**Kick-off: spray painting arm with a two-table work station**

Our customers paint moulded cases in small booths, where one operator both loads and sprays. They need a six-axis spray painting arm with its own two-table station, so that one table is loaded while the arm sprays at the other. We plan 300 a year.

**Work**
- Reach 1,500 mm to the wrist centre.
- Payload 10 kg, its centre up to 100 mm ahead of the tool face and 50 mm off its axis.
- Tool face to ISO 9409-1-50-4-M6.
- Cases up to 340 x 410 x 115 mm, sprayed on every side but the one they stand on. Each table carries 200 N.
- Tables change places within 5 s.
- Taught paths hold within 2 mm at the tables, also after arm and station have been parted for transport.
- Paint at up to 6 bar through a 1.2 mm nozzle.

**Site**
- Apart from the arm, everything that moves stays inside a 3.0 m circle.
- Loading height 650 to 850 mm.
- Complete mass under 430 kg.
- Concrete floor, uneven by up to 10 mm. It may be drilled.
- Supply 220 V, 5,060 W. The controller is a separate unit and stands outside the booth.
- Sealing IP54.
- Customers will spray solvent paint as well as water-borne paint. Nothing electric may ignite the vapour (IEC 60079 series).

**How we make it**
We are a robot builder with our own machining, sheet-metal and assembly shops; castings come from a jobbing foundry. Our mills have three axes. Mould tools must open in a straight line, without slides.

---

**What the arm has to hold up**

The worst static case is the arm stretched level with 10 kg at 100 mm ahead of the flange. With estimated link masses, the shoulder sees 19 kg x 0.33 m + 16 x 0.68 + 8 x 1.07 + 2.3 x 1.32 + 10 x 1.52 = 44 kg m, or 431 N m. The elbow sees 16 x 0.03 + 8 x 0.42 + 2.3 x 0.67 + 10 x 0.87 = 14.1 kg m, or 138 N m. Mass far out costs torque twice over, so lower arm, elbow, forearm and wrist are aluminium A356. Base and turret load no joint against gravity; they are ductile iron, which is stiffer.

The links are 200 mm from J1 to the shoulder, 651 mm to the elbow, then 150 mm up and 632 mm along to the wrist centre. With a lower arm of 650 mm even the straight arm would miss the reach by 0.4 mm, and J3 ends at 75°, just before that, which makes it 0.6 mm.

**Two tables and one arm**

An arm on its own pedestal beside a turntable would fit the circle, but it needs two footings, and every move means measuring one against the other. I put the arm on a fixed column and let a two-ended beam turn round that column. Both then stand on one foot plate.

The tables lie 980 mm from the column. A clamping bar at its outermost setting reaches 330 mm further, so the sweep is 1,310 mm in radius. Inward, the bars stay 650 mm from the column, clear of the plugs and cables behind the base, which stand out about 0.5 m. The table surface is 747 mm above the floor. Each table turns its case, so the gun need not reach behind it.

Each beam half is a 100 x 80 x 5 mm aluminium tube. 200 N at the table bends it 0.26 mm (F L³ / 3 E I, with 772 mm from the outer bolts).

**Changing tables in time**

A slewing ring with 108 external teeth carries the beam. An 18-tooth pinion and a 40:1 gear motor make 240:1 in all, giving 75°/s and 450 N m. Two loaded ends of about 35 kg, with the beams, make some 75 kg m². That reaches speed in 0.22 s, so half a turn takes about 2.6 s.

Ring, column and motor sit in seats milled in one set-up, which fixes the gear centres at 189 mm. The 0.18 mm of backlash becomes 1.1 mm at a table.

A bar's end passes the loading operator at 1.7 m/s. Before release the station needs a fence with an explosion-protected light curtain, reset from outside, that keeps beam and near table still during loading. The fence takes floor space, and its layout has to be worked out; the beam's stop is to be timed, as it sets how far off the curtain must stand. Safety-rated axis limits in the controller keep the arm on its own side; their angles follow from the fence and must be set before release. Each table has its own 48 V feed, the second over the slip ring's sixth ring, because on a shared one, cutting the near table would also stop the one under the gun.

**A small cabinet under a long arm**

The cabinet is 560 x 630 mm, on levelling feet 520 mm apart across its narrow side. Its weight resists 3.8 kN x 0.26 m = 1.0 kN m of tipping. The stretched arm and one loaded table already take 0.8, and J2's peak torque of 1.5 kN m would throw it over. A wider frame would get in the operator's way, so four M12 floor anchors at 5 kN each pull the cabinet down on its feet. That gives 23.8 kN x 0.26 m = 6.2 kN m, against an estimated worst case of 2.8. The station must not run without them.

**Motors and reducers**

| Axis | Motor, total ratio | Rated torque | Static need |
|---|---|---|---|
| J1 | 2 kW, 97.5:1 | 460 N m | none; upright axis |
| J2 | 2 kW, 121:1 | 600 N m | 431 N m |
| J3 | 1 kW, 81:1 | 205 N m | 138 N m |
| J4 | 400 W, 80:1 | 51 N m | 23 N m |
| J5 | 200 W, 80:1 | 29 N m | 23 N m |
| J6 | 200 W, 80:1 | 10 N m | 5 N m |

A 1 kW motor on J2 gives 3.2 x 121 = 387 N m before losses, which is too little. The 2 kW motor does it without a balancer. J1 to J3 use cycloidal reducers, J4 to J6 strain-wave ones. All have their own main bearings, so the castings need little more than pilots and bolt circles; only J5 gets a second bearing, in the fork's other cheek. J1's motor stands off the axis, which leaves a 42 mm bore for the harness.

**Getting two drives into the wrist**

With the J5 and J6 motors at the elbow, nested shafts would have to run through the forearm. I lay both motors across the root of the fork. Their 2.6 kg costs J3 about 13 N m, which it has. A belt under each side cover leads to the J5 axis. One drives J5's reducer; the other turns a cross shaft and a pair of mitre gears for J6. The controller corrects the turn that J5 adds to J6.

**Ordinary motors beside solvent spray**

Flameproof motors are one way, but the J6 motor is 100 mm long and the J5 belt runs 22 mm behind it. Instead, arm and station form one enclosure, purged and kept above booth pressure (IEC 60079-2). A 4 mm hose takes clean air to the front of the forearm. It flows back round the wires through J4, the conduits past J3 and J2, J1 and the column. Most of it leaves by a valve in the cabinet floor, the rest by small vents in the tables' end boxes.

A pressure switch and a flow switch lie at the end of that way. Power comes on only after both have been closed for 30 minutes: five changes of an estimated 180 l at 30 l/min. The moulded covers are conductive PP, because plain plastic holds charge near solvent.

**Shapes for 300 a year**

- The six castings are sand cast round cores, then milled mostly from a few square directions to suit three-axis machines. The stop blocks' slots and the elbow's back seat need a tilted set-up. Dies would be hard to justify at this number, and the closed hollows need cores anyway.
- The five shapes of cover over motors and belts are injection moulded. Their screws sit in channels open to the side and top, so the tools need no slides.
- Frame, plates, drum and end boxes are sawn tube and laser-cut steel, welded where air must not escape.
- Shafts, sleeves, pinions and the column are turned; the pinions are then hobbed.

**When software limits fail**

J1 to J3 have rubber-buffered stops 2° beyond their working range. J1's is a 16 mm pin of 42CrMo4. At 1,200 N m it takes 9.7 kN at 124 mm radius, 9.5 mm above its root, which is about 230 MPa. A crash at full speed is meant to bend the pin or block, which is then replaced; that neither breaks has to be worked out from the moving arm's energy, and tested, before release.

**Cables and paint hoses**

The beam sweeps round the column, so the arm's cables and paint hoses rise inside its 100 mm bore and leave through glands in its head. The harness runs inside the arm, with conduit loops outside J2 and J3. The gun's paint and air hoses stay outside the arm; in cabinet and column they share a sealed conduit that drains below the floor. A slip ring feeds the table motors.

**Building and servicing**

The cabinet is welded, levelled and anchored, then gets ring, column, beam and tables. Base and turret go on next, followed by lower arm, elbow and the bench-built forearm. Harness, covers, gun and leak test come last.

Arm and station are lifted separately. Two 10 mm dowels, 204 mm apart, bring the arm back to its place. The drum lid and gear guard come off in halves. A coupling on the elbow lets the worn wrist hoses be changed alone.

**Check against the brief**

- Reach: met by calculation, 1,500.4 mm. That is 200 + 651 + 649.56 mm, less 0.13 mm for the 1.65° by which the arm stays bent at J3's 75° limit.
- Payload: held at rest on all axes by estimate; J5 is closest, at 23 of 29 N m. At full speed it is to be tested.
- Tool face: met, with a 63 mm flange, a 31.5 mm recess, and four M6 threads and a 6 mm dowel hole on a 50 mm circle.
- Case and 200 N per table: the case fits, as it stands on its 340 x 115 mm side on a 370 mm table, and the bars slide to suit it. The beam carries the load: a 35 kg end gives about 8 MPa at the bolt holes, and 6063-T6 yields at some 170; the table drive's bearing is to be tested, and so is spraying every side without the blocked wrist angles.
- Table change: met by calculation, 2.6 s.
- Loading one table while the arm sprays at the other: missed until the fence and its light curtain are worked out.
- Paths within 2 mm: to be tested. Backlash gives 1.1 mm at the table's axis and 1.3 mm at the case's far corner, and the dowel slot 0.2 mm; gearbox play comes on top. If that takes more than the 0.5 mm left, the swing needs a pinion without backlash.
- Paint at 6 bar, 1.2 mm nozzle: to be tested.
- Circle: met, 2.62 m.
- Loading height: met, 747 mm.
- Mass: 387 kg by estimate, without the fence; to be weighed. That leaves 43 kg, and whoever set the limit must say whether the fence counts.
- Uneven floor: met by the threaded feet, which can go in by 24 mm (85 less 46 of foot and 15 of nut).
- Supply: to be tested. The motors' ratings add up to 6.75 kW, so the controller must keep them from drawing full power together.
- IP54: to be tested.
- Solvent vapour: to be tested. Until a type test proves leakage and the sweeping of dead ends, only water-borne paint may be used. The test must also cover the encoders' cell, which stays live without the purge.

Weak spots that stay open: at extreme wrist angles the free hoses bend to an estimated 10 to 12 mm radius, against 18 to 24 allowed, so taught paths must avoid these. A paint hose kinked at 6 bar can burst, so the controller blocks these angles, in jogging too; they are to be measured on the first arm, before release, and may cost some spray angles. The conduit loops bend to about 76 mm, against 104 wanted, and the harness is a wear part; longer loops or a suppler conduit must put that right before release. Some short leads have no tie and must get one. The first castings must be cut up or X-rayed at the reducer rings and the turret's throat.

The model doesn't have the fence with its light curtain yet.

design.py (build123d, millimetres) builds the pieces and their assembly, and ends with product, the parts list, where each made piece names the folder of its shop programs. Its other words: bodies: what moves as one, the first standing still; joins: how the copies of a body hold; joints: a tree, each at 0 in the pose drawn; stops: copies that meet at the end of a range; couples: gears, screws, belts and cables; order: each copy with the way it comes from, and how far; show: about six seconds of the product at work; carries: the load of its use; yearly: how many are made in a year; spec: the ratings, loads, sizes and flows of such a product; drives: what moves each axis; tools: tool points with their payload; harnesses: wires and cables with their ends, holds and runs, cut to length. Part 1 of 6:

FILE: design.py
"""Six-axis spray painting arm of 1,500 mm reach and 10 kg payload, on a cabinet with a two-table swing beam."""
import functools
import math
from collections import namedtuple

from build123d import *


# ---------------------------------------------------------------- axes
# Each link is drawn with X forward, Y to the robot's left and Z up.
SHOULDER_X, SHOULDER_Z, ARM_LENGTH, ELBOW_RISE, FOREARM_LENGTH, WRIST_LENGTH = 200, 465, 651, 150, 632, 117
POSE = {"J1": 10, "J2": 21, "J3": -59, "J4": 0, "J5": -31, "J6": 0, "swing": 3, "table 1": -2, "table 2": 0}
RANGE = {"J1": (-165, 165), "J2": (-95, 70), "J3": (-85, 75), "J4": (-180, 180), "J5": (-115, 115), "J6": (-360, 360), "swing": (0, 180)}
OVERRUN = {"J1": 2, "J2": 2, "J3": 2}  # from the ends of the working range to the hard stops

# ---------------------------------------------------------------- shop sizes
STOCK, WALL, CAP_WALL, CAP_FLOOR, PRINT, LEAD = 3, 6, 2.5, 3, 25, 0.5
FIT, PILOT_FIT, SLIDE, SHAFT_PRESS = 0.04, 0.12, 0.02, 0.01
GASKET_W, GASKET_T, GASKET_GAP, SOCKET_GASKET_T, SOCKET_GAP = 5, 2, 1.4, 1.5, 1  # foam squeezed by a third
CORD, CORD_GAP = 2, 1.6  # O-rings squeezed by a fifth
DRAFT, BARREL_DRAFT = math.tan(math.radians(1.5)), 0.02
PITCH = {3: 0.5, 4: 0.7, 5: 0.8, 6: 1, 8: 1.25, 10: 1.5, 12: 1.75, 16: 2, 20: 1.5, 32: 1.5}
CLEAR = {3: 3.4, 4: 4.5, 5: 5.5, 6: 6.6, 8: 9, 10: 11, 12: 13.5, 16: 18}
CENTRE = ((0, 0),)

# ---------------------------------------------------------------- station
CABINET_W, CABINET_L, CABINET_FOOT, CABINET_TOP, TUBE, TUBE_WALL = 560, 630, 85, 458, 40, 4
PAD, PAD_T, FOOT_D, PANEL_T = 90, 10, 94, 1.5
DOOR_GAP, DOOR_DEPTH, DOOR_PIVOT, LOCK_FROM_EDGE = 3, 20, (14, 7), 52
DOOR_FLANGES, DOOR_SEAL_INSET, DOOR_SEAL_W = (12, 15, DOOR_DEPTH, 15), (27, 12), 14  # from the hinge side round
FLOOR_T, INLET_V, SHELF_V, SHELF_W, SHELF_D, SHELF_T = 3, 80, 100, 396, 90, 4
DRUM_SEAL_T, DRUM_SEAL_GAP, LID_POST_PCD, LIP_T, LIP_H, LIP_BITE = 2, 1.8, 320, 1.5, 15, 0.4
TOP_INSET, TOP_T, FOOT_PLATE_D, FOOT_PLATE_T, SWING_Y = 6, 12, 500, 15, -30
RING_BORE, RING_RACE, RING_H, RING_STEP, RING_INNER_PCD, RING_OUTER_PCD = 200, 256, 68, 8, 226, 288
SWING_MODULE, RING_TEETH, SWING_TEETH, SWING_FACE = 3, 108, 18, 36
RING_D, RING_SEAT, COLUMN_SEAT, SWING_PILOT, SWING_FLANGE = 310, 2, 4, 80, 100
DRUM_D, DRUM_T, HUB_T, HUB_BORE, LID_T = 456, 2, 15, 204, 3
GUARD_D, GUARD_GAP, GUARD_FOOT_T, GUARD_PCD, GUARD_ARC, GUARD_SPLIT = 448, 1.5, 3, 472, 179.6, 22.5
COLUMN_D, COLUMN_BORE, COLUMN_PCD = 150, 100, 125
SLIP_D, SLIP_SPLIT, SLIP_H, SLIP_EARS, SLIP_SLOT, SLIP_LIFT, SLIP_LEAD_R = 250, 196, 66, 270, 10.6, 1, 87
HEAD_D, HEAD_H, ROBOT_PLATE, ROBOT_PLATE_T, ROBOT_Z = 280, 52, 390, 16, 722
BEAM_W, BEAM_H, BEAM_WALL, BEAM_FROM, BEAM_TO = 100, 80, 5, 150, 890
BEAM_ROOT, CLAMP_PLATE_T, SERVICE_HOLE, CABLE_PORT = 188, 10, 80, 30
LINER_FROM, LINER_L, LINER_BORE, LINER_PRESS, DUCT_D, LEAD_THREAD = 47, 70, 25, 0.15, 23, 20
BOX_FROM, BOX_TO, BOX_H, BOX_T, BOX_BEND, BOX_PLAY = 805, 1045, 150, 4, 10, 2
TABLE_R, TABLE, TABLE_T, TABLE_DRIVE_H = 980, 370, 6, 27
BAR_L, BAR_W, BAR_T, BAR_LIP, BAR_FROM, BAR_SCREW_R, BAR_SLOTS = 210, 46, 4, 20, 55, 160, 22
WORK_W, WORK_H, WORK_D, WORK_CORNER, WORK_WALL, WORK_X, SPACER_L = 340, 410, 115, 28, 3, 27, 30

# ---------------------------------------------------------------- base and J1
BASE_HOLES, BASE_FLANGE_T, BASE_EAR_R, BASE_WAIST, ANCHOR_SEAT = 296, 24, 38, 173, 14
BASE_FOOT_R, BASE_NECK_R, BASE_CONE_TOP, BASE_TOP = 160, 136, 145, 196
BASE_DOWEL_D, DOWEL_FLOAT = 10, 1  # the float is each way along the slot
DECK_UNDER, DECK_TOP, J1_CARRIER_Z, J1_FLANGE_Z = 156, 174, 170, 218
SOCKET_BOX_END, SOCKET_BOX_W, SOCKET_BOX_H, SOCKET_BOX_Z = -330, 170, 156, 114
HATCH_X, HATCH_L, HATCH_W, BASE_LID_L, BASE_LID_W, BASE_LID_H = -240, 156, 140, 180, 174, 36
J1_STOP_R, J1_PIN_D, J1_PIN_L, J1_PIN_OUT, J1_PIN_PRESS, J1_GROOVE_W, J1_GROOVE_DEPTH = 124, 16, 48, 16, 0.04, 18, 16
J1_MODULE, J1_GEAR_TEETH, J1_PINION_TEETH, J1_GEAR_Z, J1_GEAR_FACE = 1.5, 96, 32, 243, 15
J1_SLEEVE_D, J1_SLEEVE_BORE, J1_SLEEVE_TOP, J1_SEAL_D, J1_SEAL_H = 48, 42, 292, 62, 8

# ---------------------------------------------------------------- turret and J2
SKIRT_Z, SKIRT_R, LIP_R, LIP_BACK, LIP_Z, CHAMBER_TOP, TURRET_DECK, J1_MOTOR_Z = 198, 137, 152, 12, 246, 262, 272, 285
TOWER_BACK, TOWER_HALF, TOWER_CORNER, TOWER_TOP, HOOD_FRONT, HOOD_H = -177, 88, 48, 365, 66, 150
SHOULDER_R, SEAM_Y, SHOULDER_MOUTH, SHOULDER_CAP_H = 101, -100, 112, 80
LOBE_REACH, LOBE_R, LOBE_ANGLE = 118, 42, 34
J2_FLANGE_Y, J2_OUTPUT_Y, J2_MOTOR_Y, J2_PLATE_T = -80, -125, -35, 16
HARNESS_X, HARNESS_Z, HARNESS_D, BRACKET_T, BRACKET_W, BRACKET_FOOT = 27, 450, 20, 5, 22, 35  # where the turret clamps the harness
TOP_EYE_R, TOP_EYE_WALL = 100.5, 16
STOP_L, STOP_W, STOP_T, STOP_OVER, STOP_SCREWS = 66, 26, 15, 20, [(13, 0), (33, 0)]  # a stop block, from the seam that it overhangs
STOP_SHOULDER_W, STOP_SHOULDER_H, STOP_PLAY = 10, 8, 0.3
BUFFER_T, BUFFER_L, BUFFER_TAIL = 10, 18, (7, 11, 3)  # the tail's neck, end and depth
J2_STOP_R, J2_STOP_ANGLES, J2_ZERO_ANGLE, J3_STOP_R, J3_STOP_ANGLES, J3_ZERO_ANGLE = 107, (124, 345), 90, 85, (-108, 108), 60
THROAT_RIB_X, THROAT_RIB = 72, ((LIP_Z + 6, 108), (335, 105), (356, 80))  # z, reach
THROAT_WALL = 9  # taken level, so it is thinner across the throat's overhanging front

# ---------------------------------------------------------------- lower arm
ARM_FACE_Y, ARM_FOOT_R, ARM_HEAD_R, ARM_WAIST, ARM_WAIST_Z = -102, 99, 75, 64, 400
ARM_BACK = ((-115, -183), (0, -208), (140, -232), (270, -238), (410, -231), (550, -214), (650, -193), (740, -163))  # z, y
ARM_SCOOP = ((20, 97, -120), (120, 84, -124), (250, 70, -123), (400, 64, -122), (530, 68, -110), (630, 74, -68))  # z, half width, y
ARM_ROOM = ((30, 84, -203, -143), (140, 74, -224, -132), (270, 62, -230, -133), (410, 57, -223, -132), (540, 61, -207, -122), (630, 62, -188, -138))  # z, half width, y, y
J2_WELL, J2_LID, J2_LID_Y, J3_WELL, J3_LID, J3_LID_Y, HUB_LID_T = 126, 152, -184, 90, 114, -164, 2

# ---------------------------------------------------------------- elbow, J3 and J4
ELBOW_R, ELBOW_MOUTH, ELBOW_CAP_H, NOSE_X, NOSE_R = 78, 102, 27, 116, 65
BACK_X, BACK_Z, BACK_SLANT, BACK_COVER_H, ELBOW_PAD_Z = -101, 140, 35, 62, 240
J3_FLANGE_Y, J3_OUTPUT_Y, J3_MOTOR_Y, J3_PLATE_T = -84, -122, -44, 13
J4_CASE_X, J4_CASE_D, J4_CASE_PCD, J4_WALL_X, J4_MOTOR_X, J4_CENTRES = 86, 86, 72, 74, 29, 59.2
J4_RING_D, J4_OUTPUT_X, J4_OUTPUT_PCD, J4_SPIGOT, J4_SHAFT, J4_BORE, J4_SLEEVE_D, J4_SLEEVE_BORE = 124, 133, 108, 70, 38, 29, 27, 23
J4_SHAFT_X, J4_SHAFT_PCD, J4_WEB_T = 47, 33.5, 3

# ---------------------------------------------------------------- forearm and wrist
FOREARM_FLANGE_T, FORK_ROOT, FORK_R, FORK_HALF, FORK_GAP, FORK_THROAT, RAMP_FROM, RAMP_Z = 10, 462, 52, 70, 42, 578, 540, 30
FOREARM_ROWS = ((138, 45, 45, 41), (172, 45, 45, 37), (206, 45, 45, 33), (243, 44, 44, 30), (280, 43, 43, 28), (315, 42, 42, 26), (350, 41, 42, 25), (385, 44, 44, 22), (420, 56, 48, 15), (465, 66, 50, 8))  # x, half width, half height, corner
FLUTE_X, FLUTE_W, FLUTE_DEPTH = (235, 385), 22, 2
FLANGE_BACK_STOCK, BACK_SEAT_D, BACK_SEAT_R, FOREARM_WASHER_T = 2, 36, 66.5, 1
SIDE_COVER_H, BELT_FLOOR, J5_CENTRES, J6_CENTRES = 14, 53, 175, 100
J5_FLANGE_D, J5_PILOT, J5_CASE_PCD, J5_OUTPUT_Y, J5_OUTPUT_D, J5_OUTPUT_PCD, WRIST_WALL_Y = 79, 62, 71, -30, 38, 27, -23
WRIST_HALF, WRIST_DRUM_R, WRIST_DRUM_Y, WRIST_HUB_R, WRIST_NOSE, WRIST_BORE = FORK_GAP - STOCK, 45, -10, 33, 66, 40
J6_FLANGE_D, J6_BODY_D, J6_CASE_PCD, J6_OUTPUT_X, J6_OUTPUT_D, J6_OUTPUT_PCD = 70, 56, 63, 104, 40, 22
TOOL_D, TOOL_PCD, TOOL_RECESS, TOOL_DOWEL = 63, 50, 31.5, 6  # ISO 9409-1-50-4-M6
SUPPORT_BEARING, SUPPORT_TRACK, SHAFT_BEARING = (55, 72, 9), 2.5, (10, 22, 6)  # 6811 and 6900
JOURNAL_END, TRUNNION_END, TRUNNION_HEAD, TRUNNION_PCD, SPACER_D = 52, 55, 60, 48, 13
MITRE_MODULE, MITRE_TEETH, MITRE_BACK = 1.5, 20, 28
BELT_PITCH, BELT_W, BELT_T, PULLEY_TEETH, J4_PULLEY_TEETH, PULLEY_HUB, PULLEY_FACE, PULLEY_FROM = 5, 9, 1.8, 20, 32, 9, 11, 6  # HTD 5M
GROOVE_R, GROOVE_DEPTH, GROOVE_MOUTH, TOOTH_TIP_R = 1.65, 2.2, 4.4, 0.5  # the HTD 5M groove
MOTOR_PLATE_T, MOTOR_PLATE_EARS, MOTOR_PLATE_EAR_U = 4, 76, 8

# ---------------------------------------------------------------- gun
POST_D, POST_L, POST_FOOT_T, CLAMP_AT, ROD_D, GUN_Y, GUN_TILT, GUN_RISE, GUN_EYE = 16, 145, 8, 135, 12, 62, 40, 20, -20

# ---------------------------------------------------------------- purge
# Arm and station are one enclosure, purged and kept over the booth's pressure by clean air, after IEC 60079-2 (Ex p)
PURGE_RISER_D, PURGE_HOSE_D, PURGE_HOSE_BORE, UNION_HOLE, GLAND_HOLE = 8, 4, 2.5, 16.5, 32.5
PURGE_INLET_AT, PURGE_SOCKET_AT, PURGE_VALVE_AT, PRESSURE_SWITCH_AT = (215, 60), (215, 110), (105, 165), (175, 140)  # in the rear panel and the floor
PURGE_UNION_X, RETURN_X, RETURN_D, DRUM_PORT_D, DRUM_PORT_Z, BLEED_D = 34, -20, 25, 20, 50, 3  # from the column's axis and foot
DIFFUSER_D, DIFFUSER_L, DIFFUSER_X, DIFFUSER_CLIP_Z = 8, 32, 575, -15  # in the front of the forearm

# ---------------------------------------------------------------- bought drives
Motor = namedtuple("Motor", "side length pilot spigot pcd screw flange shaft reach")
BIG = Motor(130, 195, 110, 5, 145, 8, 14, 22, 42)
MID = Motor(80, 158, 70, 3, 90, 6, 10, 19, 35)
SMALL = Motor(60, 130, 50, 3, 70, 4, 8, 14, 27)
SHORT = SMALL._replace(length=100)
Cycloid = namedtuple("Cycloid", "d flange pilot back front pcd screw count out_d out_pcd out_screw out_count bore")
RV1 = Cycloid(222, 18, 182, 14, J1_FLANGE_Z - J1_CARRIER_Z, 202, 10, 8, 150, 118, 12, 9, 58)
RV2 = Cycloid(183, 20, 150, 22, J2_FLANGE_Y - J2_OUTPUT_Y, 167, 8, 16, 126, 100, 10, 9, 40)
RV3 = Cycloid(133, 16, 110, 19, J3_FLANGE_Y - J3_OUTPUT_Y, 122, 5, 16, 92, 68, 8, 9, 34)
Key = namedtuple("Key", "side length sunk rise")  # DIN 6885 A, with the depths of its ways in shaft and hub
KEY, SWING_KEY, PULLEY_KEY, MITRE_KEY = Key(6, 22, 3.5, 2.8), Key(6, 32, 3.5, 2.8), Key(5, 16, 3, 2.3), Key(3, 10, 1.8, 1.4)
BACKLASH, INSERT_BACK = 0.09, 12
GLAND_THREAD, GLAND_BORE, GLAND_H, CONDUIT_D = 32, 22, 32, 29.6
RISER_BORES, CABLE_GLAND_H, HOSE_BUNDLE, CLIP_TAIL, CLIP_T, HARD_WASHER_T = (18, 11), 28, 15, 9, 2, 2

# ---------------------------------------------------------------- sizes that follow
TRAVEL = {name: (low - OVERRUN.get(name, 0), high + OVERRUN.get(name, 0)) for name, (low, high) in RANGE.items()}
J1_CENTRES = J1_MODULE * (J1_GEAR_TEETH + J1_PINION_TEETH) / 2
J1_SEAL_Z = J1_MOTOR_Z - 2 - J1_SEAL_H
SWING_CENTRES = SWING_MODULE * (RING_TEETH + SWING_TEETH) / 2
FRAME_Z, TOP_Z = CABINET_FOOT + PAD_T, CABINET_TOP + TOP_T
OPENING_H, OPENING_Z = CABINET_TOP - FRAME_Z - 2 * TUBE, (CABINET_TOP + FRAME_Z) / 2
DOOR_W, DOOR_H = CABINET_L - 2 * TUBE - 2 * DOOR_GAP, OPENING_H - 2 * DOOR_GAP
GUARD_Z = TOP_Z + FOOT_PLATE_T
RING_Z, COLUMN_Z = GUARD_Z - RING_SEAT, GUARD_Z - COLUMN_SEAT
HUB_Z = RING_Z + RING_H - RING_SEAT
BEAM_Z = HUB_Z + HUB_T
HEAD_Z = ROBOT_Z - ROBOT_PLATE_T - HEAD_H
DRUM_TOP = BEAM_Z + BEAM_H


# ================================================================ drawing aids
WAYS = {"+X": (1, 0, 0), "-X": (-1, 0, 0), "+Y": (0, 1, 0), "-Y": (0, -1, 0), "+Z": (0, 0, 1), "-Z": (0, 0, -1)}
CUT = Mode.SUBTRACT


def facing(way, x=0, y=0, z=0):
    """The plane through a point that looks along an axis."""
    return Plane((x, y, z), x_dir=WAYS["+Y" if "X" in way else "+X"], z_dir=WAYS[way])


def polar(r, degrees):
    return r * math.cos(math.radians(degrees)), r * math.sin(math.radians(degrees))


def bolt_circle(pcd, count, start=None):
    start = 180 / count if start is None else start
    return [polar(pcd / 2, start + 360 * k / count) for k in range(count)]


def corners(w, h, x=0, y=0):
    return [(x + i * w / 2, y + j * h / 2) for i, j in ((1, -1), (1, 1), (-1, 1), (-1, -1))]


def oblong(w, h, r, x=0, y=0):
    return [(u, v, r) for u, v in corners(w - 2 * r, h - 2 * r, x, y)]


def both_sides(circles, across="u"):
    """Half an outline, followed by its mirror image."""
    if across == "u":
        return [*circles, *((-u, v, r) for u, v, r in reversed(circles) if abs(u) > 1e-6)]
    return [*circles, *((u, -v, r) for u, v, r in reversed(circles) if abs(v) > 1e-6)]


def wraps(circles, grow=0):
    """Where a belt laid anticlockwise round circles (u, v, r) lies on each: three points and the angle. A negative r is a hollow."""
    circles = [(Vector(u, v), r + grow) for u, v, r in circles]
    normals = [math.degrees(math.atan2((b - a).Y, (b - a).X) - math.acos((ra - rb) / (b - a).length)) for (a, ra), (b, rb) in zip(circles, circles[1:] + circles[:1])]
    arcs = []
    for k, (c, r) in enumerate(circles):
        come, go = normals[k - 1], normals[k]
        wrap = (go - come) % 360 if r > 0 else -((come - go) % 360)
        arcs.append(([c + Vector(polar(r, come + wrap * f)) for f in (0, 0.5, 1)], wrap))
    return arcs


def outline(circles, grow=0):
    """The closed line of arcs and tangents round those circles."""
    arcs = [points for points, _ in wraps(circles, grow)]
    return Wire([edge for arc, after in zip(arcs, arcs[1:] + arcs[:1]) for edge in (Edge.make_three_point_arc(*arc), Edge.make_line(arc[2], after[0]))])


def lofted(sections, ruled=False):
    """A solid through (plane, circles, grow) sections."""
    return Solid.make_loft([plane * outline(circles, grow) for plane, circles, grow in sections], ruled)


def stepped(plane, circles, levels):
    """One outline carried through (height, grow) levels."""
    rims = [[[Vector(p.X, p.Y, h) for p in points] for points, _ in wraps(circles, grow)] for h, grow in levels]
    faces = [Plane.XY.offset(h) * Face(outline(circles, grow)) for h, grow in (levels[0], levels[-1])]
    for low, high in zip(rims, rims[1:]):
        for k, ((u, v, r), (_, wrap)) in enumerate(zip(circles, wraps(circles))):
            faces.append(Face.revolve(Edge.make_line(low[k][0], high[k][0]), abs(wrap), Axis((u, v, 0), (0, 0, r))))
            faces.append(Face(Wire.make_polygon([low[k - 1][2], low[k][0], high[k][0], high[k - 1][2]])))
    return plane * Solid(Shell(faces))


def prism(plane, circles, height, grow=0):
    return Solid.extrude(plane * Face(outline(circles, grow)), plane.z_dir * height)


def polygon(points):
    """A face through (u, v) corners; a third number rounds that corner."""
    face = Face(Wire.make_polygon([p[:2] for p in points]))
    for u, v, r in (p for p in points if len(p) == 3):
        face = face.fillet_2d(r, [face.vertices().sort_by_distance((u, v, 0))[0]])
    return face


def turned(profile, plane=Plane.XY):
    """A (radius, height) profile revolved about the plane's normal."""
    return plane * Solid.revolve(Plane.XZ * polygon(profile), 360, Axis.Z)


def rod(d, start, end, plane=Plane.XY, at=(0, 0)):
    return plane * Solid.make_cylinder(d / 2, abs(end - start), Plane((*at, min(start, end))))


def block(xs, ys, zs):
    return Solid.make_box(xs[1] - xs[0], ys[1] - ys[0], zs[1] - zs[0], Plane((xs[0], ys[0], zs[0])))


def spot_on(plane, at):
    return Plane(plane.from_local_coords((*at, 0)), x_dir=plane.x_dir, z_dir=plane.z_dir)


def on_rim(r, degrees, z):
    """The plane that touches an upright cylinder; its X points up."""
    return Plane((*polar(r, degrees), z), x_dir=(0, 0, 1), z_dir=(*polar(1, degrees), 0))


def boss(plane, d, depth, at=(0, 0), proud=0, slope=0.1):
    """A cast boss whose top lies on the plane; it widens toward its root."""
    return turned([(0, proud), (d / 2, proud), (d / 2 + slope * (depth + proud), -depth, d / 5), (0, -depth)], spot_on(plane, at))


def bridge(plane, height):
    """A cast loop for a cable tie. Its deck lies on the plane and runs along X."""
    side = Plane(plane.origin, x_dir=plane.x_dir, z_dir=-plane.y_dir)
    return prism(side.offset(-3.5), oblong(40, height, 6, 0, -height / 2), 7) - prism(side.offset(-4), oblong(20, 12, 3, 0, -13), 8)


# Machined features. Each lies on a plane that looks toward the spindle.
Flat = namedtuple("Flat", "name face w h rise walled", defaults=(STOCK + 3, False))
Seat = namedtuple("Seat", "name face d depth cored lead spots", defaults=(0, 0, CENTRE))
Drill = namedtuple("Drill", "name face spots d depth")
Spotface = namedtuple("Spotface", "name face spots d rise")
Ream = namedtuple("Ream", "name face spots d depth")
Tap = namedtuple("Tap", "name face spots d depth spare", defaults=(3,))  # spare: pitches of plain hole under the thread
CUTTER_R, POINT = 10, math.tan(math.radians(20))


def drill_depth(cut):
    """How deep the full diameter of the first drill goes."""
    return cut.depth + (cut.spare * PITCH[cut.d] if isinstance(cut, Tap) else 1.5 if isinstance(cut, Ream) else 0)


def drill_size(cut):
    if isinstance(cut, Tap):
        return {8: 6.8, 12: 10.2}.get(cut.d, cut.d - PITCH[cut.d])
    return cut.d - 0.2 * isinstance(cut, Ream)


def chips(cut):
    """What a machined feature takes away."""
    if isinstance(cut, Flat):
        return [prism(cut.face, oblong(cut.w, cut.h, CUTTER_R), cut.rise)]
    r = cut.d / 2
    if isinstance(cut, Seat):
        mouth = [(r + cut.lead, 0), (r, -cut.lead)] if cut.lead else [(r, 0)]
        profile = [(0, 0), *mouth, (r, -cut.depth), (0, -cut.depth)]
    elif isinstance(cut, Spotface):
        profile = [(0, cut.rise), (r, cut.rise), (r, 0), (0, 0)]
    else:
        core, deep = drill_size(cut) / 2, drill_depth(cut)
        step = [] if isinstance(cut, Drill) else [(r, -cut.depth), (core, -cut.depth)]
        profile = [(0, 0), (r, 0), *step, (core, -deep), (0, -deep - core * POINT)]
    return [turned(profile, spot_on(cut.face, at)) for at in cut.spots]


def machine(cuts):
    """Takes the features off the part that is being built."""
    add([solid for cut in cuts for solid in chips(cut)], mode=CUT)


def zero_mark(face, depth=1.5):
    """A flat-bottomed dimple; the two at a joint's seam stand side by side at its zero."""
    return Seat("zero mark", face, 3, depth)


def ridge(face, pull):
    """The wedge of stock that drafts a face both ways from the parting, which runs through the origin."""
    up, out = Vector(WAYS[pull]), face.normal_at()
    plane = Plane(face.center() - up * face.center().dot(up), x_dir=up, z_dir=up.cross(out))
    half = face.bounding_box().size.dot(up) / 2 + 4
    roof = Solid.extrude(plane.offset(-400) * polygon([(-half, -1), (half, -1), (half, 0), (0, half * DRAFT * 0.72), (-half, 0)]), plane.z_dir * 800)
    return Solid.extrude(face, out * 6) & roof


def draft_stock(part, pull, *planes):
    """Drafts the stock on the faces that lie in these planes."""
    add([ridge(face, pull) for plane in planes for face in part.faces().filter_by(plane) if abs(plane.to_local_coords(face.center()).Z) < 0.01])


# ================================================================ base
def case_holes(rv):
    return bolt_circle(rv.pcd, rv.count)


def output_holes(rv):
    return bolt_circle(rv.out_pcd, rv.out_count, 0)


def motor_holes(motor):
    return bolt_circle(motor.pcd, 4)


BASE_BOLTS = corners(BASE_HOLES, BASE_HOLES)
BASE_DOWELS, BASE_JACKS = [(163, -102), (163, 102)], [(158, -120), (158, 120)]
DOWEL_SLOT = spot_on(facing("-Z"), BASE_DOWELS[1])
SOCKET_FACE = facing("-X", SOCKET_BOX_END, 0, SOCKET_BOX_Z)
SOCKET_SCREWS = corners(SOCKET_BOX_W - 22, SOCKET_BOX_H - 22)
BASE_BRIDGE = facing("+Z", -175, 0, 62)
BASE_EARTH = spot_on(SOCKET_FACE.offset(-22), (-69, 0))
HATCH, HATCH_SCREWS = facing("+Z", HATCH_X, 0, BASE_TOP), corners(HATCH_L - 16, HATCH_W - 16)
PIN_BOSS = oblong(34, 44, 10, -J1_STOP_R - 6)
BASE_CUTS = [
    Flat("foot", facing("-Z"), 390, 390),
    Drill("anchor holes", facing("-Z"), BASE_BOLTS, CLEAR[16], BASE_FLANGE_T + 1),
    Ream("dowel hole", facing("-Z"), BASE_DOWELS[:1], BASE_DOWEL_D, BASE_FLANGE_T + 1),
    Drill("start of the dowel slot", DOWEL_SLOT, CENTRE, BASE_DOWEL_D - 0.2, BASE_FLANGE_T + 1),
    Tap("jacking threads", facing("-Z"), BASE_JACKS, 8, BASE_FLANGE_T + 3),
    Spotface("carrier screw seats", facing("-Z", z=DECK_UNDER + 2), output_holes(RV1), 22, 4),
    Flat("rim", facing("+Z", z=BASE_TOP), 300, 280),
    Flat("lid seat", HATCH, HATCH_L + 16, HATCH_W + 16),
    Tap("lid threads", HATCH, HATCH_SCREWS, 5, 11),
    Ream("stop pin hole", facing("+Z", -J1_STOP_R, 0, BASE_TOP), CENTRE, J1_PIN_D, J1_PIN_L - J1_PIN_OUT),
    Seat("carrier pilot", facing("+Z", z=DECK_TOP), RV1.out_d, DECK_TOP - J1_CARRIER_Z, 40, LEAD),
    Seat("sleeve recess", facing("+Z", z=J1_CARRIER_Z), J1_SEAL_D, 4 + CORD_GAP, 40),
    Seat("sleeve bore", facing("+Z", z=J1_CARRIER_Z - 4 - CORD_GAP), J1_SLEEVE_D, 12, 36, LEAD),
    Drill("carrier screw holes", facing("+Z", z=J1_CARRIER_Z), output_holes(RV1), CLEAR[RV1.out_screw], 15),
    Spotface("anchor seats", facing("+Z", z=ANCHOR_SEAT), BASE_BOLTS, 34, BASE_FLANGE_T - ANCHOR_SEAT + 1),
    Flat("socket face", SOCKET_FACE, SOCKET_BOX_W + 20, SOCKET_BOX_H + 20),
    Tap("socket plate threads", SOCKET_FACE, SOCKET_SCREWS, 5, 12),
]
DECK_PLUGS = Tap("fixture holes", facing("+Z", z=DECK_TOP), [polar(105, a) for a in range(-125, 126, 50)], 8, DECK_TOP - DECK_UNDER + 3)
BASE_JIG = [DECK_PLUGS, Tap("earth thread", BASE_EARTH, CENTRE, 4, 7), Drill("drain", facing("-Y", 0, -BASE_NECK_R, DECK_TOP + 2), CENTRE, 5, 16), zero_mark(facing("+X", BASE_NECK_R - 1, 0, BASE_TOP - 6))]


@functools.cache
def base_body():
    plan = []
    for k, (x, y) in enumerate(BASE_BOLTS):
        plan += [(x, y, BASE_EAR_R), (*polar(BASE_WAIST + 400, 90 * k), -400)]
    with BuildPart() as body:
        add(stepped(Plane.XY, plan, [(-STOCK, 0), (BASE_FLANGE_T - 3, -1), (BASE_FLANGE_T, -4)]))
        add(turned([(0, 0), (BASE_FOOT_R + 8, 0), (BASE_FOOT_R + 8, BASE_FLANGE_T), (BASE_FOOT_R, BASE_FLANGE_T, 8), (BASE_NECK_R, BASE_CONE_TOP), (BASE_NECK_R - 1.5, BASE_TOP + STOCK), (0, BASE_TOP + STOCK)]))
        half, high = SOCKET_BOX_W / 2 - 10, SOCKET_BOX_H / 2 - 10
        add(prism(SOCKET_FACE.offset(STOCK), both_sides([(half - 1.5, -high, 10), (half + 1.5, high, 10)]), -240))
        add(stepped(HATCH, oblong(HATCH_L, HATCH_W, 9), [(-6, 2.5), (STOCK, 1.5)]))
        add(stepped(facing("+Z", z=BASE_TOP), PIN_BOSS, [(-6, 1), (STOCK, 0)]))
    return body.part


@functools.cache
def base_room():
    foot, neck = BASE_FOOT_R - WALL, BASE_NECK_R - WALL
    with BuildPart() as room:
        add(prism(SOCKET_FACE.offset(PRINT), oblong(SOCKET_BOX_W - 2, SOCKET_BOX_H, 12), -270, -WALL))
        add([rod(18, PRINT + 1, -26, SOCKET_FACE, at) for at in SOCKET_SCREWS], mode=CUT)
        add([rod(2 * BASE_NECK_R, DECK_UNDER - 12, BASE_TOP), rod(20, 0, -16, BASE_EARTH), *(rod(15, 0, -20, HATCH, at) for at in HATCH_SCREWS)], mode=CUT)
        add(stepped(HATCH, oblong(HATCH_L - 40, HATCH_W - 36, 10), [(-14, 0), (STOCK, 0), (PRINT, -2)]))
        add(turned([(0, -PRINT), (foot - 2, -PRINT), (foot, -STOCK), (foot - 1, BASE_FLANGE_T), (neck - 3, DECK_UNDER, 10), (21, DECK_UNDER), (21, DECK_TOP), (neck - 4, DECK_TOP, 5), (neck - 3, BASE_TOP + STOCK), (neck - 5, BASE_TOP + PRINT), (0, BASE_TOP + PRINT)]))
        add([bridge(BASE_BRIDGE, 28), prism(facing("+Z", z=BASE_TOP + STOCK), PIN_BOSS, DECK_UNDER - BASE_TOP - STOCK)], mode=CUT)
    return room.part


def casting(body, room, cuts):
    with BuildPart() as part:
        add(body)
        add(room, mode=CUT)
        machine(cuts)
    return part.part


def dowel_slot():
    """One dowel places the base. The other only clocks it, in a slot that points at the first"""
    with BuildPart() as slot:
        with BuildSketch(DOWEL_SLOT):
            SlotCenterToCenter(2 * DOWEL_FLOAT, BASE_DOWEL_D + FIT, 90)
        extrude(amount=-BASE_FLANGE_T - 1)
    return slot.part


def make_base():
    return casting(base_body(), [base_room(), dowel_slot()], BASE_CUTS + BASE_JIG)


# ================================================================ turret
def shoulder(way, y):
    return facing(way, SHOULDER_X, y, SHOULDER_Z)


def on_barrel(x, y, z, r, degrees):
    """The plane that touches a barrel about Y, so many degrees forward of its top."""
    up, forward = polar(1, degrees)
    out, r = Vector(forward, 0, up), r + y * BARREL_DRAFT
    return Plane(Vector(x, y, z) + out * r, x_dir=Vector(0, 1, 0) + out * BARREL_DRAFT, z_dir=out - Vector(0, BARREL_DRAFT, 0))


def stop_seats(seam, r, angles):
    """The faces on which a joint's stop blocks lie; X runs from the seam over their own casting."""
    outs = [Vector(0, 0, 1).rotate(Axis.Y, a) for a in angles]
    return [Plane(seam.origin + out * r, x_dir=-seam.z_dir, z_dir=out) for out in outs]


def stop_pad(seat):
    half, drafted = STOP_W / 2 + STOP_SHOULDER_W - 3, Plane(seat.location * Rot(0, -1.5, 0))
    return lofted([(drafted.offset(z), both_sides([(STOP_L - STOP_OVER + 1, half + spread + 1, 3), (7, half + spread, 3)], "v"), grow) for z, spread, grow in ((-20, 7.5, 3), (STOP_SHOULDER_H, 0, 0))], True)


def stop_slot(seat):
    """The block lies between two shoulders, which take the blow; its screws only hold it down."""
    return seat * block((-1, STOP_L - STOP_OVER + 9), (-(STOP_W + STOP_PLAY) / 2, (STOP_W + STOP_PLAY) / 2), (0, STOP_SHOULDER_H + 2))


def stop_lug(joint, r, angles):
    """The outline of the lug on the other casting, whose flanks lie against the buffers at the two ends of the travel; its root spreads under them."""
    low, high = TRAVEL[joint]
    face = STOP_W / 2 + BUFFER_T
    flank = [(face - 10, r - 16, 2), (face - 6, r - 1, -6), (face + 2, r + STOP_T, 2)]
    return [(*tuple(Vector(side * u, v).rotate(Axis.Z, -a))[:2], radius) for a, side in ((angles[1] + low, -1), (angles[0] + high, 1)) for u, v, radius in flank[::-side]]


def tower_plan(front):
    back, side = TOWER_BACK + TOWER_CORNER, TOWER_HALF - TOWER_CORNER
    return both_sides([(front - 30, TOWER_HALF - 30, 30), (back + 1.5, side, TOWER_CORNER), (back, 0, TOWER_CORNER)], "v")


LOBE_WAY = 90 + LOBE_ANGLE
LOBE = (*polar(LOBE_REACH, LOBE_WAY), LOBE_R)
SHOULDER_PLAN = [(0, 0, SHOULDER_R - 1), (*polar(134, LOBE_WAY - 34), -30), LOBE, (*polar(134, LOBE_WAY + 34), -30)]
SHOULDER_RIM, HOOD_RIM = shoulder("+Y", SHOULDER_MOUTH), facing("+Z", z=TOWER_TOP)
SHOULDER_SCREWS = [polar(SHOULDER_R - 10, LOBE_WAY + a) for a in (-122, 122)] + [polar(LOBE_REACH + LOBE_R - 9, LOBE_WAY)]
HOOD_SCREWS = corners(110, 2 * TOWER_HALF - 16, -35)
J1_MOTOR_FACE = facing("+Z", -J1_CENTRES, 0, J1_MOTOR_Z)
J2_MOTOR_FACE = Plane(shoulder("+Y", J2_MOTOR_Y).location * Rot(0, 0, LOBE_WAY))
TURRET_GLAND = facing("-Y", 30, -106, 318)
BRACKET_SEAT = Plane((HARNESS_X + HARNESS_D / 2 + CLIP_TAIL, HARNESS_D / 2 + CLIP_T + 2 * BRACKET_T, J1_MOTOR_Z), x_dir=(0, -1, 0), z_dir=(0, 0, 1))
BRACKET_SCREWS = [(-14, 0), (-28, 0)]
TURRET_CLIP, J1_VENT = facing("-Y", -120, -TOWER_HALF - 10, 330), facing("+Z", 10, 58, TURRET_DECK)
# A buffer in each end of the groove turns a flat face to the pin.
J1_BUFFER_ANGLE = 180 - TRAVEL["J1"][1] - math.degrees(math.asin((J1_PIN_D / 2 + BUFFER_T - J1_GROOVE_W / 2) / J1_STOP_R))
J2_STOPS = stop_seats(shoulder("-Y", SEAM_Y), J2_STOP_R, J2_STOP_ANGLES)
TURRET_PLUGS = [facing("+X", SKIRT_R + 7, 0, 243), on_barrel(SHOULDER_X, -47, SHOULDER_Z, SHOULDER_R + 1, 10)]
# The arm is lifted on three legs, from both sling eyes and an M12 eye bolt on the shoulder, with J2 at 20 and J3 at -85 degrees
SLING_EYES, TOP_EYE = [(-121, 0), (121, 0)], facing("+Z", SHOULDER_X, 0, SHOULDER_Z + TOP_EYE_R)

TURRET_CUTS = [
    Flat("skirt", facing("-Z", z=SKIRT_Z), 290, 290, 8),
    Seat("J1 flange seat", facing("-Z", z=SKIRT_Z), RV1.d + 2, J1_FLANGE_Z - SKIRT_Z, RV1.pilot - 8),
    Seat("J1 pilot", facing("-Z", z=J1_FLANGE_Z), RV1.pilot, RV1.back + 2, RV1.pilot - 8, 1),
    Tap("J1 case threads", facing("-Z", z=J1_FLANGE_Z), case_holes(RV1), RV1.screw, 20),
    Flat("hood seat", facing("+Z", (TOWER_BACK - 14 + HOOD_FRONT + 2) / 2, 0, TOWER_TOP), HOOD_FRONT - TOWER_BACK + 16, 2 * TOWER_HALF + 30, walled=True),
    Seat("J1 motor seat", J1_MOTOR_FACE.offset(STOCK + 1), 136, STOCK + 1, BIG.pilot - 8),
    Spotface("J1 motor feet", J1_MOTOR_FACE, motor_holes(BIG), 26, STOCK + 1),
    Seat("J1 motor pilot", J1_MOTOR_FACE, BIG.pilot, 8, BIG.pilot - 8, LEAD),
    Seat("seal boss", facing("+Z", z=J1_MOTOR_Z + STOCK + 1), J1_SEAL_D + 16, STOCK + 1, 48),
    Seat("seal bore", facing("+Z", z=J1_MOTOR_Z), J1_SEAL_D, J1_MOTOR_Z - J1_SEAL_Z, 48, LEAD),
    Spotface("eye bolt seat", TOP_EYE, CENTRE, 30, STOCK),
    Tap("J1 motor threads", J1_MOTOR_FACE, motor_holes(BIG), BIG.screw, 13),
    Flat("J2 seam", shoulder("-Y", SEAM_Y), 214, 214, walled=True),
    Seat("J2 flange seat", shoulder("-Y", SEAM_Y), RV2.d + 1, RV2.flange, RV2.pilot - 8),
    Seat("J2 pilot", shoulder("-Y", J2_FLANGE_Y), RV2.pilot, RV2.back + 2, RV2.pilot - 8, 1),
    Seat("J2 motor pilot", shoulder("-Y", J2_FLANGE_Y + RV2.back + 2), BIG.pilot, 25, BIG.pilot - 8),
    Tap("J2 case threads", shoulder("-Y", J2_FLANGE_Y), case_holes(RV2), RV2.screw, 17),
    Flat("cap seat", shoulder("+Y", SHOULDER_MOUTH).shift_origin((SHOULDER_X - 5, SHOULDER_MOUTH, SHOULDER_Z - 20)), 226, 256, walled=True),
    Seat("J2 motor seat", J2_MOTOR_FACE.offset(STOCK + 1), 128, STOCK + 1, BIG.pilot - 8),
    Spotface("J2 motor feet", J2_MOTOR_FACE, motor_holes(BIG), 26, STOCK + 1),
    Tap("J2 motor threads", J2_MOTOR_FACE, motor_holes(BIG), BIG.screw, 13),
    Tap("cap threads", SHOULDER_RIM, SHOULDER_SCREWS, 4, 9),
    Tap("hood threads", HOOD_RIM, HOOD_SCREWS, 4, 9),
]
TURRET_JIG = [
    Tap("gland thread", TURRET_GLAND, CENTRE, GLAND_THREAD, 27),
    Tap("hose clip thread", TURRET_CLIP, CENTRE, 5, 9),
    Tap("grease outlet", J1_VENT, CENTRE, 8, 13),
    zero_mark(facing("+X", SKIRT_R, 0, SKIRT_Z + 6)),
    zero_mark(on_barrel(SHOULDER_X, SEAM_Y + 6, SHOULDER_Z, SHOULDER_R + 1.05, J2_ZERO_ANGLE)),
    *(Tap("stop block threads", seat, STOP_SCREWS, 10, 13, 2) for seat in J2_STOPS),
    Tap("harness bracket threads", BRACKET_SEAT, BRACKET_SCREWS, 6, 14),
    Tap("eye bolt thread", TOP_EYE, CENTRE, 12, TOP_EYE_WALL + 4),
    *(Drill("grease way", face, CENTRE, 5, 58) for face in TURRET_PLUGS),
    *(Tap("grease port", face, CENTRE, 8, 10) for face in TURRET_PLUGS),
    Drill("sling eyes", facing("-X", -32, 0, 296), SLING_EYES, 16, 24),
]


def barrel(r, right, left, plane):
    """A joint's housing, drafted both ways from its middle."""
    return turned([(0, right - STOCK), (r + (right - STOCK) * BARREL_DRAFT, right - STOCK), (r, 0), (r - (left + STOCK) * BARREL_DRAFT, left + STOCK), (0, left + STOCK)], plane)


def throat(grow):
    rows = ((250, 10, 133, 97, 88), (300, 36, 142, 97, 70), (345, 66, 172, 96, 52), (390, 84, 226, 95, 36), (470, 106, 262, 94, 24))  # z, back, front, half width, corner
    return lofted([(Plane.XY.offset(z), both_sides([(front - r, 0, r), (front - r - 2, half - r, r), (back + 17, half - 15, 15), (back + 15, 0, 15)], "v"), grow) for z, back, front, half, r in rows])


def turret_rib(x, side, root, rows):
    return lofted([(facing("+Z", x, 0, z), sorted([(0, side * root, 10), (0, side * reach, 7)], key=lambda c: c[1]), 0) for z, reach in rows], True)


@functools.cache
def turret_body():
    with BuildPart() as body:
        add(barrel(SHOULDER_R + 1, SEAM_Y, SHOULDER_MOUTH, shoulder("+Y", 0)))
        add(throat(0))
        add(stepped(shoulder("+Y", 0), [(*polar(85, LOBE_WAY - 48), 13), *SHOULDER_PLAN[1:], (*polar(85, LOBE_WAY + 48), 13)], [(0, 3), (SHOULDER_MOUTH + STOCK, 0)]))
        add(stepped(Plane.XY, tower_plan(110), [(LIP_Z + 4, 2), (TOWER_TOP + STOCK, 0)]))
        add(turned([(0, LIP_Z - 10), (LIP_R - 32, LIP_Z - 10), (LIP_R, LIP_Z, 3), (LIP_R, LIP_Z + 10, 4), (LIP_R - 70, LIP_Z + 26), (0, LIP_Z + 26)], facing("+Z", -LIP_BACK)))
        add(rod(2 * SKIRT_R, SKIRT_Z - STOCK, LIP_Z + 5))
        draft_stock(body, "+Y", Plane.XY.offset(SKIRT_Z - STOCK), HOOD_RIM.offset(STOCK))
        for side in (1, -1):
            add(turret_rib(-20, side, 80, ((LIP_Z + 6, 136), (308, 131), (326, 100), (328, 86))))
            add(turret_rib(THROAT_RIB_X, side, 76, THROAT_RIB))
        add([boss(TURRET_GLAND, 46, 31), boss(TURRET_CLIP, 18, 16), *map(stop_pad, J2_STOPS)])
        add(boss(TURRET_PLUGS[0], 18, 12))
    return body.part


@functools.cache
def turret_room():
    bore = SHOULDER_R - WALL - 1
    with BuildPart() as room:
        add(throat(-THROAT_WALL))
        split(bisect_by=Plane.XY.offset(TURRET_DECK))
        add(stepped(Plane.XY, tower_plan(HOOD_FRONT), [(TURRET_DECK, 1 - WALL), (TOWER_TOP + PRINT, -WALL)]))
        add(prism(facing("+X", 20, 0, 316), both_sides([(56, -24, 14), (56, 20, 14), (0, 24, 14)]), 90))
        add(rod(2 * SHOULDER_R - 2, SEAM_Y - 1, J2_MOTOR_Y + 12, shoulder("+Y", 0)), mode=CUT)
        add(turned([(0, SEAM_Y - PRINT), (RV2.d / 2 - 4, SEAM_Y - PRINT), (RV2.d / 2 - 2, J2_FLANGE_Y - STOCK), (RV2.pilot / 2 - STOCK, J2_FLANGE_Y - STOCK), (RV2.pilot / 2 - STOCK, J2_FLANGE_Y + RV2.back + 2), (BIG.pilot / 2 - STOCK, J2_FLANGE_Y + RV2.back + 2),
                    (BIG.pilot / 2 - STOCK, J2_MOTOR_Y + STOCK), (62, J2_MOTOR_Y + STOCK), (62, J2_MOTOR_Y - 3), (bore + 1, J2_MOTOR_Y - 3, 6), (bore - 3, SHOULDER_MOUTH + PRINT), (0, SHOULDER_MOUTH + PRINT)], shoulder("+Y", 0)))
        add(stepped(shoulder("+Y", 0), [(0, 0, 60), LOBE], [(10, 2 - WALL), (SHOULDER_MOUTH + PRINT, -WALL - 1)]))
        add([boss(SHOULDER_RIM, 16, 24, at, PRINT + 1, 0.02) for at in SHOULDER_SCREWS], mode=CUT)
        add([boss(HOOD_RIM, 15, 22, at, PRINT + 1, 0) for at in HOOD_SCREWS], mode=CUT)
        add([rod(132, -20, STOCK, J1_MOTOR_FACE), rod(J1_SEAL_D + 14, TURRET_DECK - 1, J1_MOTOR_Z + STOCK)], mode=CUT)
        add([rod(23, -15, STOCK, face, at) for face in (J1_MOTOR_FACE, J2_MOTOR_FACE) for at in motor_holes(BIG)], mode=CUT)
        add(turned([(0, SKIRT_Z - PRINT), (RV1.d / 2 - 1, SKIRT_Z - PRINT), (RV1.d / 2 - 1, J1_FLANGE_Z - STOCK), (RV1.pilot / 2 - STOCK, J1_FLANGE_Z - STOCK), (RV1.pilot / 2 - STOCK, CHAMBER_TOP, 12), (26, CHAMBER_TOP), (26, 300), (0, 300)]))
        add(turned([(0, -55), (30, -55, 5), (30, -10), (BIG.pilot / 2 - STOCK, -10), (BIG.pilot / 2 - STOCK, 10), (0, 10)], J1_MOTOR_FACE))
        add([prism(BRACKET_SEAT, oblong(BRACKET_FOOT + 4, BRACKET_W + 2, 6, -BRACKET_FOOT / 2), -18), rod(28, -TOP_EYE_WALL, 0, TOP_EYE)], mode=CUT)
    return room.part


def stop_groove():
    """The base's stop pin runs in this groove under the skirt, and meets its ends"""
    with BuildPart() as groove:
        with BuildSketch(Plane.XY.offset(SKIRT_Z)):
            SlotArc(Edge.make_circle(J1_STOP_R, start_angle=J1_BUFFER_ANGLE, end_angle=360 - J1_BUFFER_ANGLE), J1_GROOVE_W)
        extrude(amount=J1_GROOVE_DEPTH)
    return groove.part


def make_turret():
    return casting(turret_body(), [turret_room(), stop_groove(), *map(stop_slot, J2_STOPS)], TURRET_CUTS + TURRET_JIG)


# ================================================================ lower arm
ARM_HUBS = ((0, ARM_FOOT_R, RV2, J2_OUTPUT_Y, J2_PLATE_T, J2_WELL, J2_LID, J2_LID_Y), (ARM_LENGTH, ARM_HEAD_R, RV3, J3_OUTPUT_Y, J3_PLATE_T, J3_WELL, J3_LID, J3_LID_Y))
ARM_GLANDS = [facing("-X", -86, -188, 165), facing("-Y", 0, -222, 530)]
HUB_PLUGS = [(-16, 0), (16, 0)]
ARM_EARTH = Plane(facing("-Y", y=J2_OUTPUT_Y - J2_PLATE_T - 2).location * Rot(0, 0, 10) * Pos(0, 26))
J3_STOPS = stop_seats(facing("+Y", 0, ARM_FACE_Y, ARM_LENGTH), J3_STOP_R, J3_STOP_ANGLES)


def lid_holes(d):
    return bolt_circle(d - 13, 4)


def hub_cuts(z, r, rv, output_y, plate, well, lid, lid_y):
    inside, outside = functools.partial(facing, "+Y", 0, z=z), functools.partial(facing, "-Y", 0, z=z)
    return [
        Seat("seam", inside(ARM_FACE_Y + 9), 2 * r + 32, 9, rv.d - 6),
        Seat("room for the case screws", inside(ARM_FACE_Y), rv.d + 2, 9, rv.pilot - 6),
        Seat("room for the case", inside(ARM_FACE_Y - 9), rv.pilot + 4, ARM_FACE_Y - output_y - 12, rv.out_d - 8),
        Seat("output pilot", inside(output_y + 3), rv.out_d, 3, 0, LEAD),
        Drill("output screw holes", inside(output_y), output_holes(rv), CLEAR[rv.out_screw], plate + 3),
        Spotface("output screw seats", outside(output_y - plate), output_holes(rv), 2 * rv.out_screw, 4),
        Tap("lid threads", outside(lid_y), lid_holes(lid), 4, 8),
        Tap("grease ports", outside(output_y - plate - 2), HUB_PLUGS, 8, plate),
    ]


ARM_CUTS = [*(cut for hub in ARM_HUBS for cut in hub_cuts(*hub)), Spotface("gland seat", ARM_GLANDS[1], CENTRE, 48, 4), *(Tap("gland thread", face, CENTRE, GLAND_THREAD, 22) for face in ARM_GLANDS)]
ARM_JIG = [
    *(zero_mark(on_barrel(0, ARM_FACE_Y - 6, z, r + 2.2, a)) for (z, r, *_), a in zip(ARM_HUBS, (J2_ZERO_ANGLE, J3_ZERO_ANGLE))),
    *(Tap("stop block threads", seat, STOP_SCREWS, 10, 17.5) for seat in J3_STOPS),
    Tap("earth thread", ARM_EARTH, CENTRE, 4, 7),
]


@functools.cache
def arm_body():
    side = [(0, 0, ARM_FOOT_R), (ARM_WAIST + 1500, ARM_WAIST_Z, -1500), (0, ARM_LENGTH, ARM_HEAD_R), (-ARM_WAIST - 1500, ARM_WAIST_Z, -1500)]
    crown = [Wire([Edge.make_three_point_arc((-110, y + 2, z), (0, y, z), (110, y + 7, z)), *Wire.make_polygon([(110, y + 7, z), (110, 0, z), (-110, 0, z), (-110, y + 2, z)], close=False).edges()]) for z, y in ARM_BACK]
    scoop = []
    for z, w, y in ARM_SCOOP:
        half = [(0.3 * w, y - 0.6), (0.55 * w, y - 10), (0.74 * w, y - 11.5), (w + 12, y - 42), (w + 12, -40)]
        scoop.append(Wire.make_polygon([(0, y, z), *((x, v, z) for x, v in half), *((-x, v, z) for x, v in reversed(half))]))
    with BuildPart() as body:
        add(prism(facing("-Y", y=ARM_FACE_Y + STOCK), side, 160))
        add(Solid.make_loft(crown), mode=Mode.INTERSECT)
        fillet(body.faces().sort_by(Axis.Y)[0].edges(), 8)
        split(bisect_by=Plane.YZ)
        mirror(about=Plane.YZ)
        add(Solid.make_loft(scoop).cut(*(turned([(0, 20), (r + 1, 20), (r + 1, -free), (r + 25, -free - 30), (0, -free - 30)], facing("+Y", 0, ARM_FACE_Y, z)) for (z, r, *_), free in zip(ARM_HUBS, (STOP_OVER - 2, 4)))), mode=CUT)
        taper = turned([(0, 0), (J2_STOP_R + STOP_T + 8, 0), (J2_STOP_R + STOP_T + 8, 26), (ARM_FOOT_R - 10, 39), (0, 39)], facing("-Y", y=ARM_FACE_Y))
        add([prism(facing("-Y", y=ARM_FACE_Y), stop_lug("J2", J2_STOP_R, J2_STOP_ANGLES), 40) & taper, *map(stop_pad, J3_STOPS)])
        add([boss(face, 44, 16, proud=2 * k) for k, face in enumerate(ARM_GLANDS)])
        draft_stock(body, "+X", facing("+Y", y=ARM_FACE_Y + STOCK), ARM_GLANDS[1].offset(2))
    return body.part


@functools.cache
def arm_room():
    with BuildPart() as room:
        add(lofted([(Plane.XY.offset(z), both_sides([(w - 8, out + 8, 8), (w - 8, inner - 28, 8), (0.3 * w, inner - 6, 8)]), 0) for z, w, out, inner in ARM_ROOM]))
        for z, r, rv, output_y, plate, well, lid, lid_y in ARM_HUBS:
            floor, hub = plate + 2 - output_y, facing("-Y", z=z)
            add([rod(2 * r - 2, 90, floor, hub), rod(lid + 18, -lid_y - 13, 260, hub)], mode=CUT)
            add(turned([(0, floor), (r - 7, floor, 5), (r - 7, -lid_y - 14, 5), (well / 2, -lid_y - 14), (well / 2, -lid_y), (lid / 2 + STOCK, -lid_y), (lid / 2 + STOCK, 255), (0, 255)], hub))
        add([boss(seat, 18, 27, STOP_SCREWS[1], slope=0) for seat in J3_STOPS], mode=CUT)
    return room.part


@functools.cache
def arm_recesses():
    return [turned([(0, output_y - 5), (23, output_y - 5), (25, output_y + STOCK), (rv.out_d / 2 - 2, output_y + STOCK), (rv.out_d / 2, output_y + 5), (rv.pilot / 2 - 1, output_y + 5), (rv.pilot / 2 - 1, ARM_FACE_Y - 6), (rv.d / 2 - 2, ARM_FACE_Y - 6), (rv.d / 2 - 2, ARM_FACE_Y + 40), (0, ARM_FACE_Y + 40)], facing("+Y", z=z))
            for z, _, rv, output_y, *_ in ARM_HUBS]


def make_lower_arm():
    return casting(arm_body(), [arm_room(), *arm_recesses(), *map(stop_slot, J3_STOPS)], ARM_CUTS + ARM_JIG)


# ================================================================ elbow
def on_j4(way, x):
    return facing(way, x, 0, ELBOW_RISE)


BACK_RIM = Plane((BACK_X, 0, BACK_Z), x_dir=(0, -1, 0), z_dir=(-polar(1, BACK_SLANT)[0], 0, polar(1, BACK_SLANT)[1]))
BACK_PLAN = both_sides([(0, -87, 26), (20, -86, 26), (64, -24, 28), (60, 38, 30), (30, 72, 36), (0, 73, 36)])
ELBOW_ROWS = (  # x, then half the section as circles about the J4 axis
    (10, [(0, -76, 24), (22, -75, 24), (69, -24, 26), (64, 22, 30), (30, 46, 36), (0, 47, 36)]),
    (72, [(0, -56, 30), (18, -55, 30), (60, -20, 28), (55, 17, 32), (24, 37, 38), (0, 38, 38)]),
    (NOSE_X + STOCK, [(*polar(NOSE_R - 50, a), 50) for a in (-90, -60, -20, 20, 60, 90)]),
)
ELBOW_WEB = [(0, 0, 66), (66, 120, 30), (-48, 110, 24)]
ELBOW_RIM = facing("+Y", y=ELBOW_MOUTH)
ELBOW_SCREWS = bolt_circle(2 * ELBOW_R - 20, 4)
BACK_SCREWS = [(83, -20), (-83, -20), (36, 98), (-36, 98)]
J3_MOTOR_FACE = Plane((0, J3_MOTOR_Y, 0), x_dir=(0, 0, 1), z_dir=(0, 1, 0))
J4_PLATE_FACE = facing("-X", J4_MOTOR_X + MOTOR_PLATE_T, 0, ELBOW_RISE - J4_CENTRES)
PLATE_SCREWS = [(MOTOR_PLATE_EAR_U, side * MOTOR_PLATE_EARS / 2) for side in (-1, 1)]
J4_PLATE_SCREWS = [(v, -u) for u, v in PLATE_SCREWS]
ELBOW_GLAND, ELBOW_PAD = facing("-Y", -5, -100, 145), facing("+Z", 18, 0, ELBOW_PAD_Z)
ELBOW_BRIDGE = facing("-Z", -12, 0, ELBOW_RISE + 6)
PAD_HOLES = corners(36, 48, 10)
ELBOW_PLUG = on_barrel(0, -56, 0, ELBOW_R, -90)
ELBOW_CUTS = [
    Flat("J3 seam", facing("-Y", y=SEAM_Y), 170, 170),
    Seat("J3 flange seat", facing("-Y", y=SEAM_Y), RV3.d + 1, RV3.flange, RV3.pilot - 8),
    Seat("J3 pilot", facing("-Y", y=J3_FLANGE_Y), RV3.pilot, RV3.back + 2, RV3.pilot - 8, 1),
    Seat("J3 motor pilot", facing("-Y", y=J3_FLANGE_Y + RV3.back + 2), MID.pilot, 23, MID.pilot - 8),
    Tap("J3 case threads", facing("-Y", y=J3_FLANGE_Y), case_holes(RV3), RV3.screw, 11),
    Flat("cap seat", ELBOW_RIM, 170, 170),
    Seat("J3 motor seat", J3_MOTOR_FACE.offset(STOCK + 1), 84, STOCK + 1, MID.pilot - 8),
    Spotface("J3 motor feet", J3_MOTOR_FACE, motor_holes(MID), 22, STOCK + 1),
    Tap("J3 motor threads", J3_MOTOR_FACE, motor_holes(MID), MID.screw, 11.5),  # blind: the grease chamber lies behind them
    Tap("cap threads", ELBOW_RIM, ELBOW_SCREWS, 4, 9),
    Flat("nose", on_j4("+X", NOSE_X), 160, 160),
    Seat("J4 pilot", on_j4("+X", NOSE_X), J4_CASE_D, NOSE_X - J4_CASE_X, 54, 1),
    Drill("J4 case screw holes", on_j4("+X", J4_CASE_X), bolt_circle(J4_CASE_PCD, 8), CLEAR[5], 15),
    Spotface("J4 case screw seats", on_j4("-X", J4_WALL_X), bolt_circle(J4_CASE_PCD, 8), 18, 3),
    Spotface("motor plate seats", J4_PLATE_FACE, J4_PLATE_SCREWS, 22, 4),
    Flat("equipment pad", ELBOW_PAD, 96, 76, 5),
    Flat("relief in the pad", spot_on(ELBOW_PAD, (32, 0)).offset(-4), 60, 26, 4, True),
]
ELBOW_BACK_CUTS = [Flat("cover seat", BACK_RIM, 210, 250, 6), Tap("cover threads", BACK_RIM, BACK_SCREWS, 4, 9)]
ELBOW_JIG = [
    Tap("gland thread", ELBOW_GLAND, CENTRE, GLAND_THREAD, 16),
    Tap("motor plate threads", J4_PLATE_FACE, J4_PLATE_SCREWS, 5, 12),
    Tap("equipment threads", ELBOW_PAD, PAD_HOLES, 6, 9.5),
    Drill("grease way", ELBOW_PLUG, CENTRE, 4, 46),
    Tap("grease port", ELBOW_PLUG, CENTRE, 8, 10),
    zero_mark(on_barrel(0, SEAM_Y + 6, 0, ELBOW_R + 0.05, J3_ZERO_ANGLE)),
    zero_mark(Plane((NOSE_X - 6, 0, ELBOW_RISE + NOSE_R + 2.2), z_dir=(11, 0, 47))),
]


def elbow_shell(grow):
    rows = [(Plane((x, 0, ELBOW_RISE), x_dir=(0, -1, 0), z_dir=(-1, 0, 0)), both_sides(half), grow) for x, half in ELBOW_ROWS]
    return lofted([(BACK_RIM.offset(PRINT if grow else STOCK), BACK_PLAN, grow), (BACK_RIM.offset(-4), BACK_PLAN, grow), *rows], True)
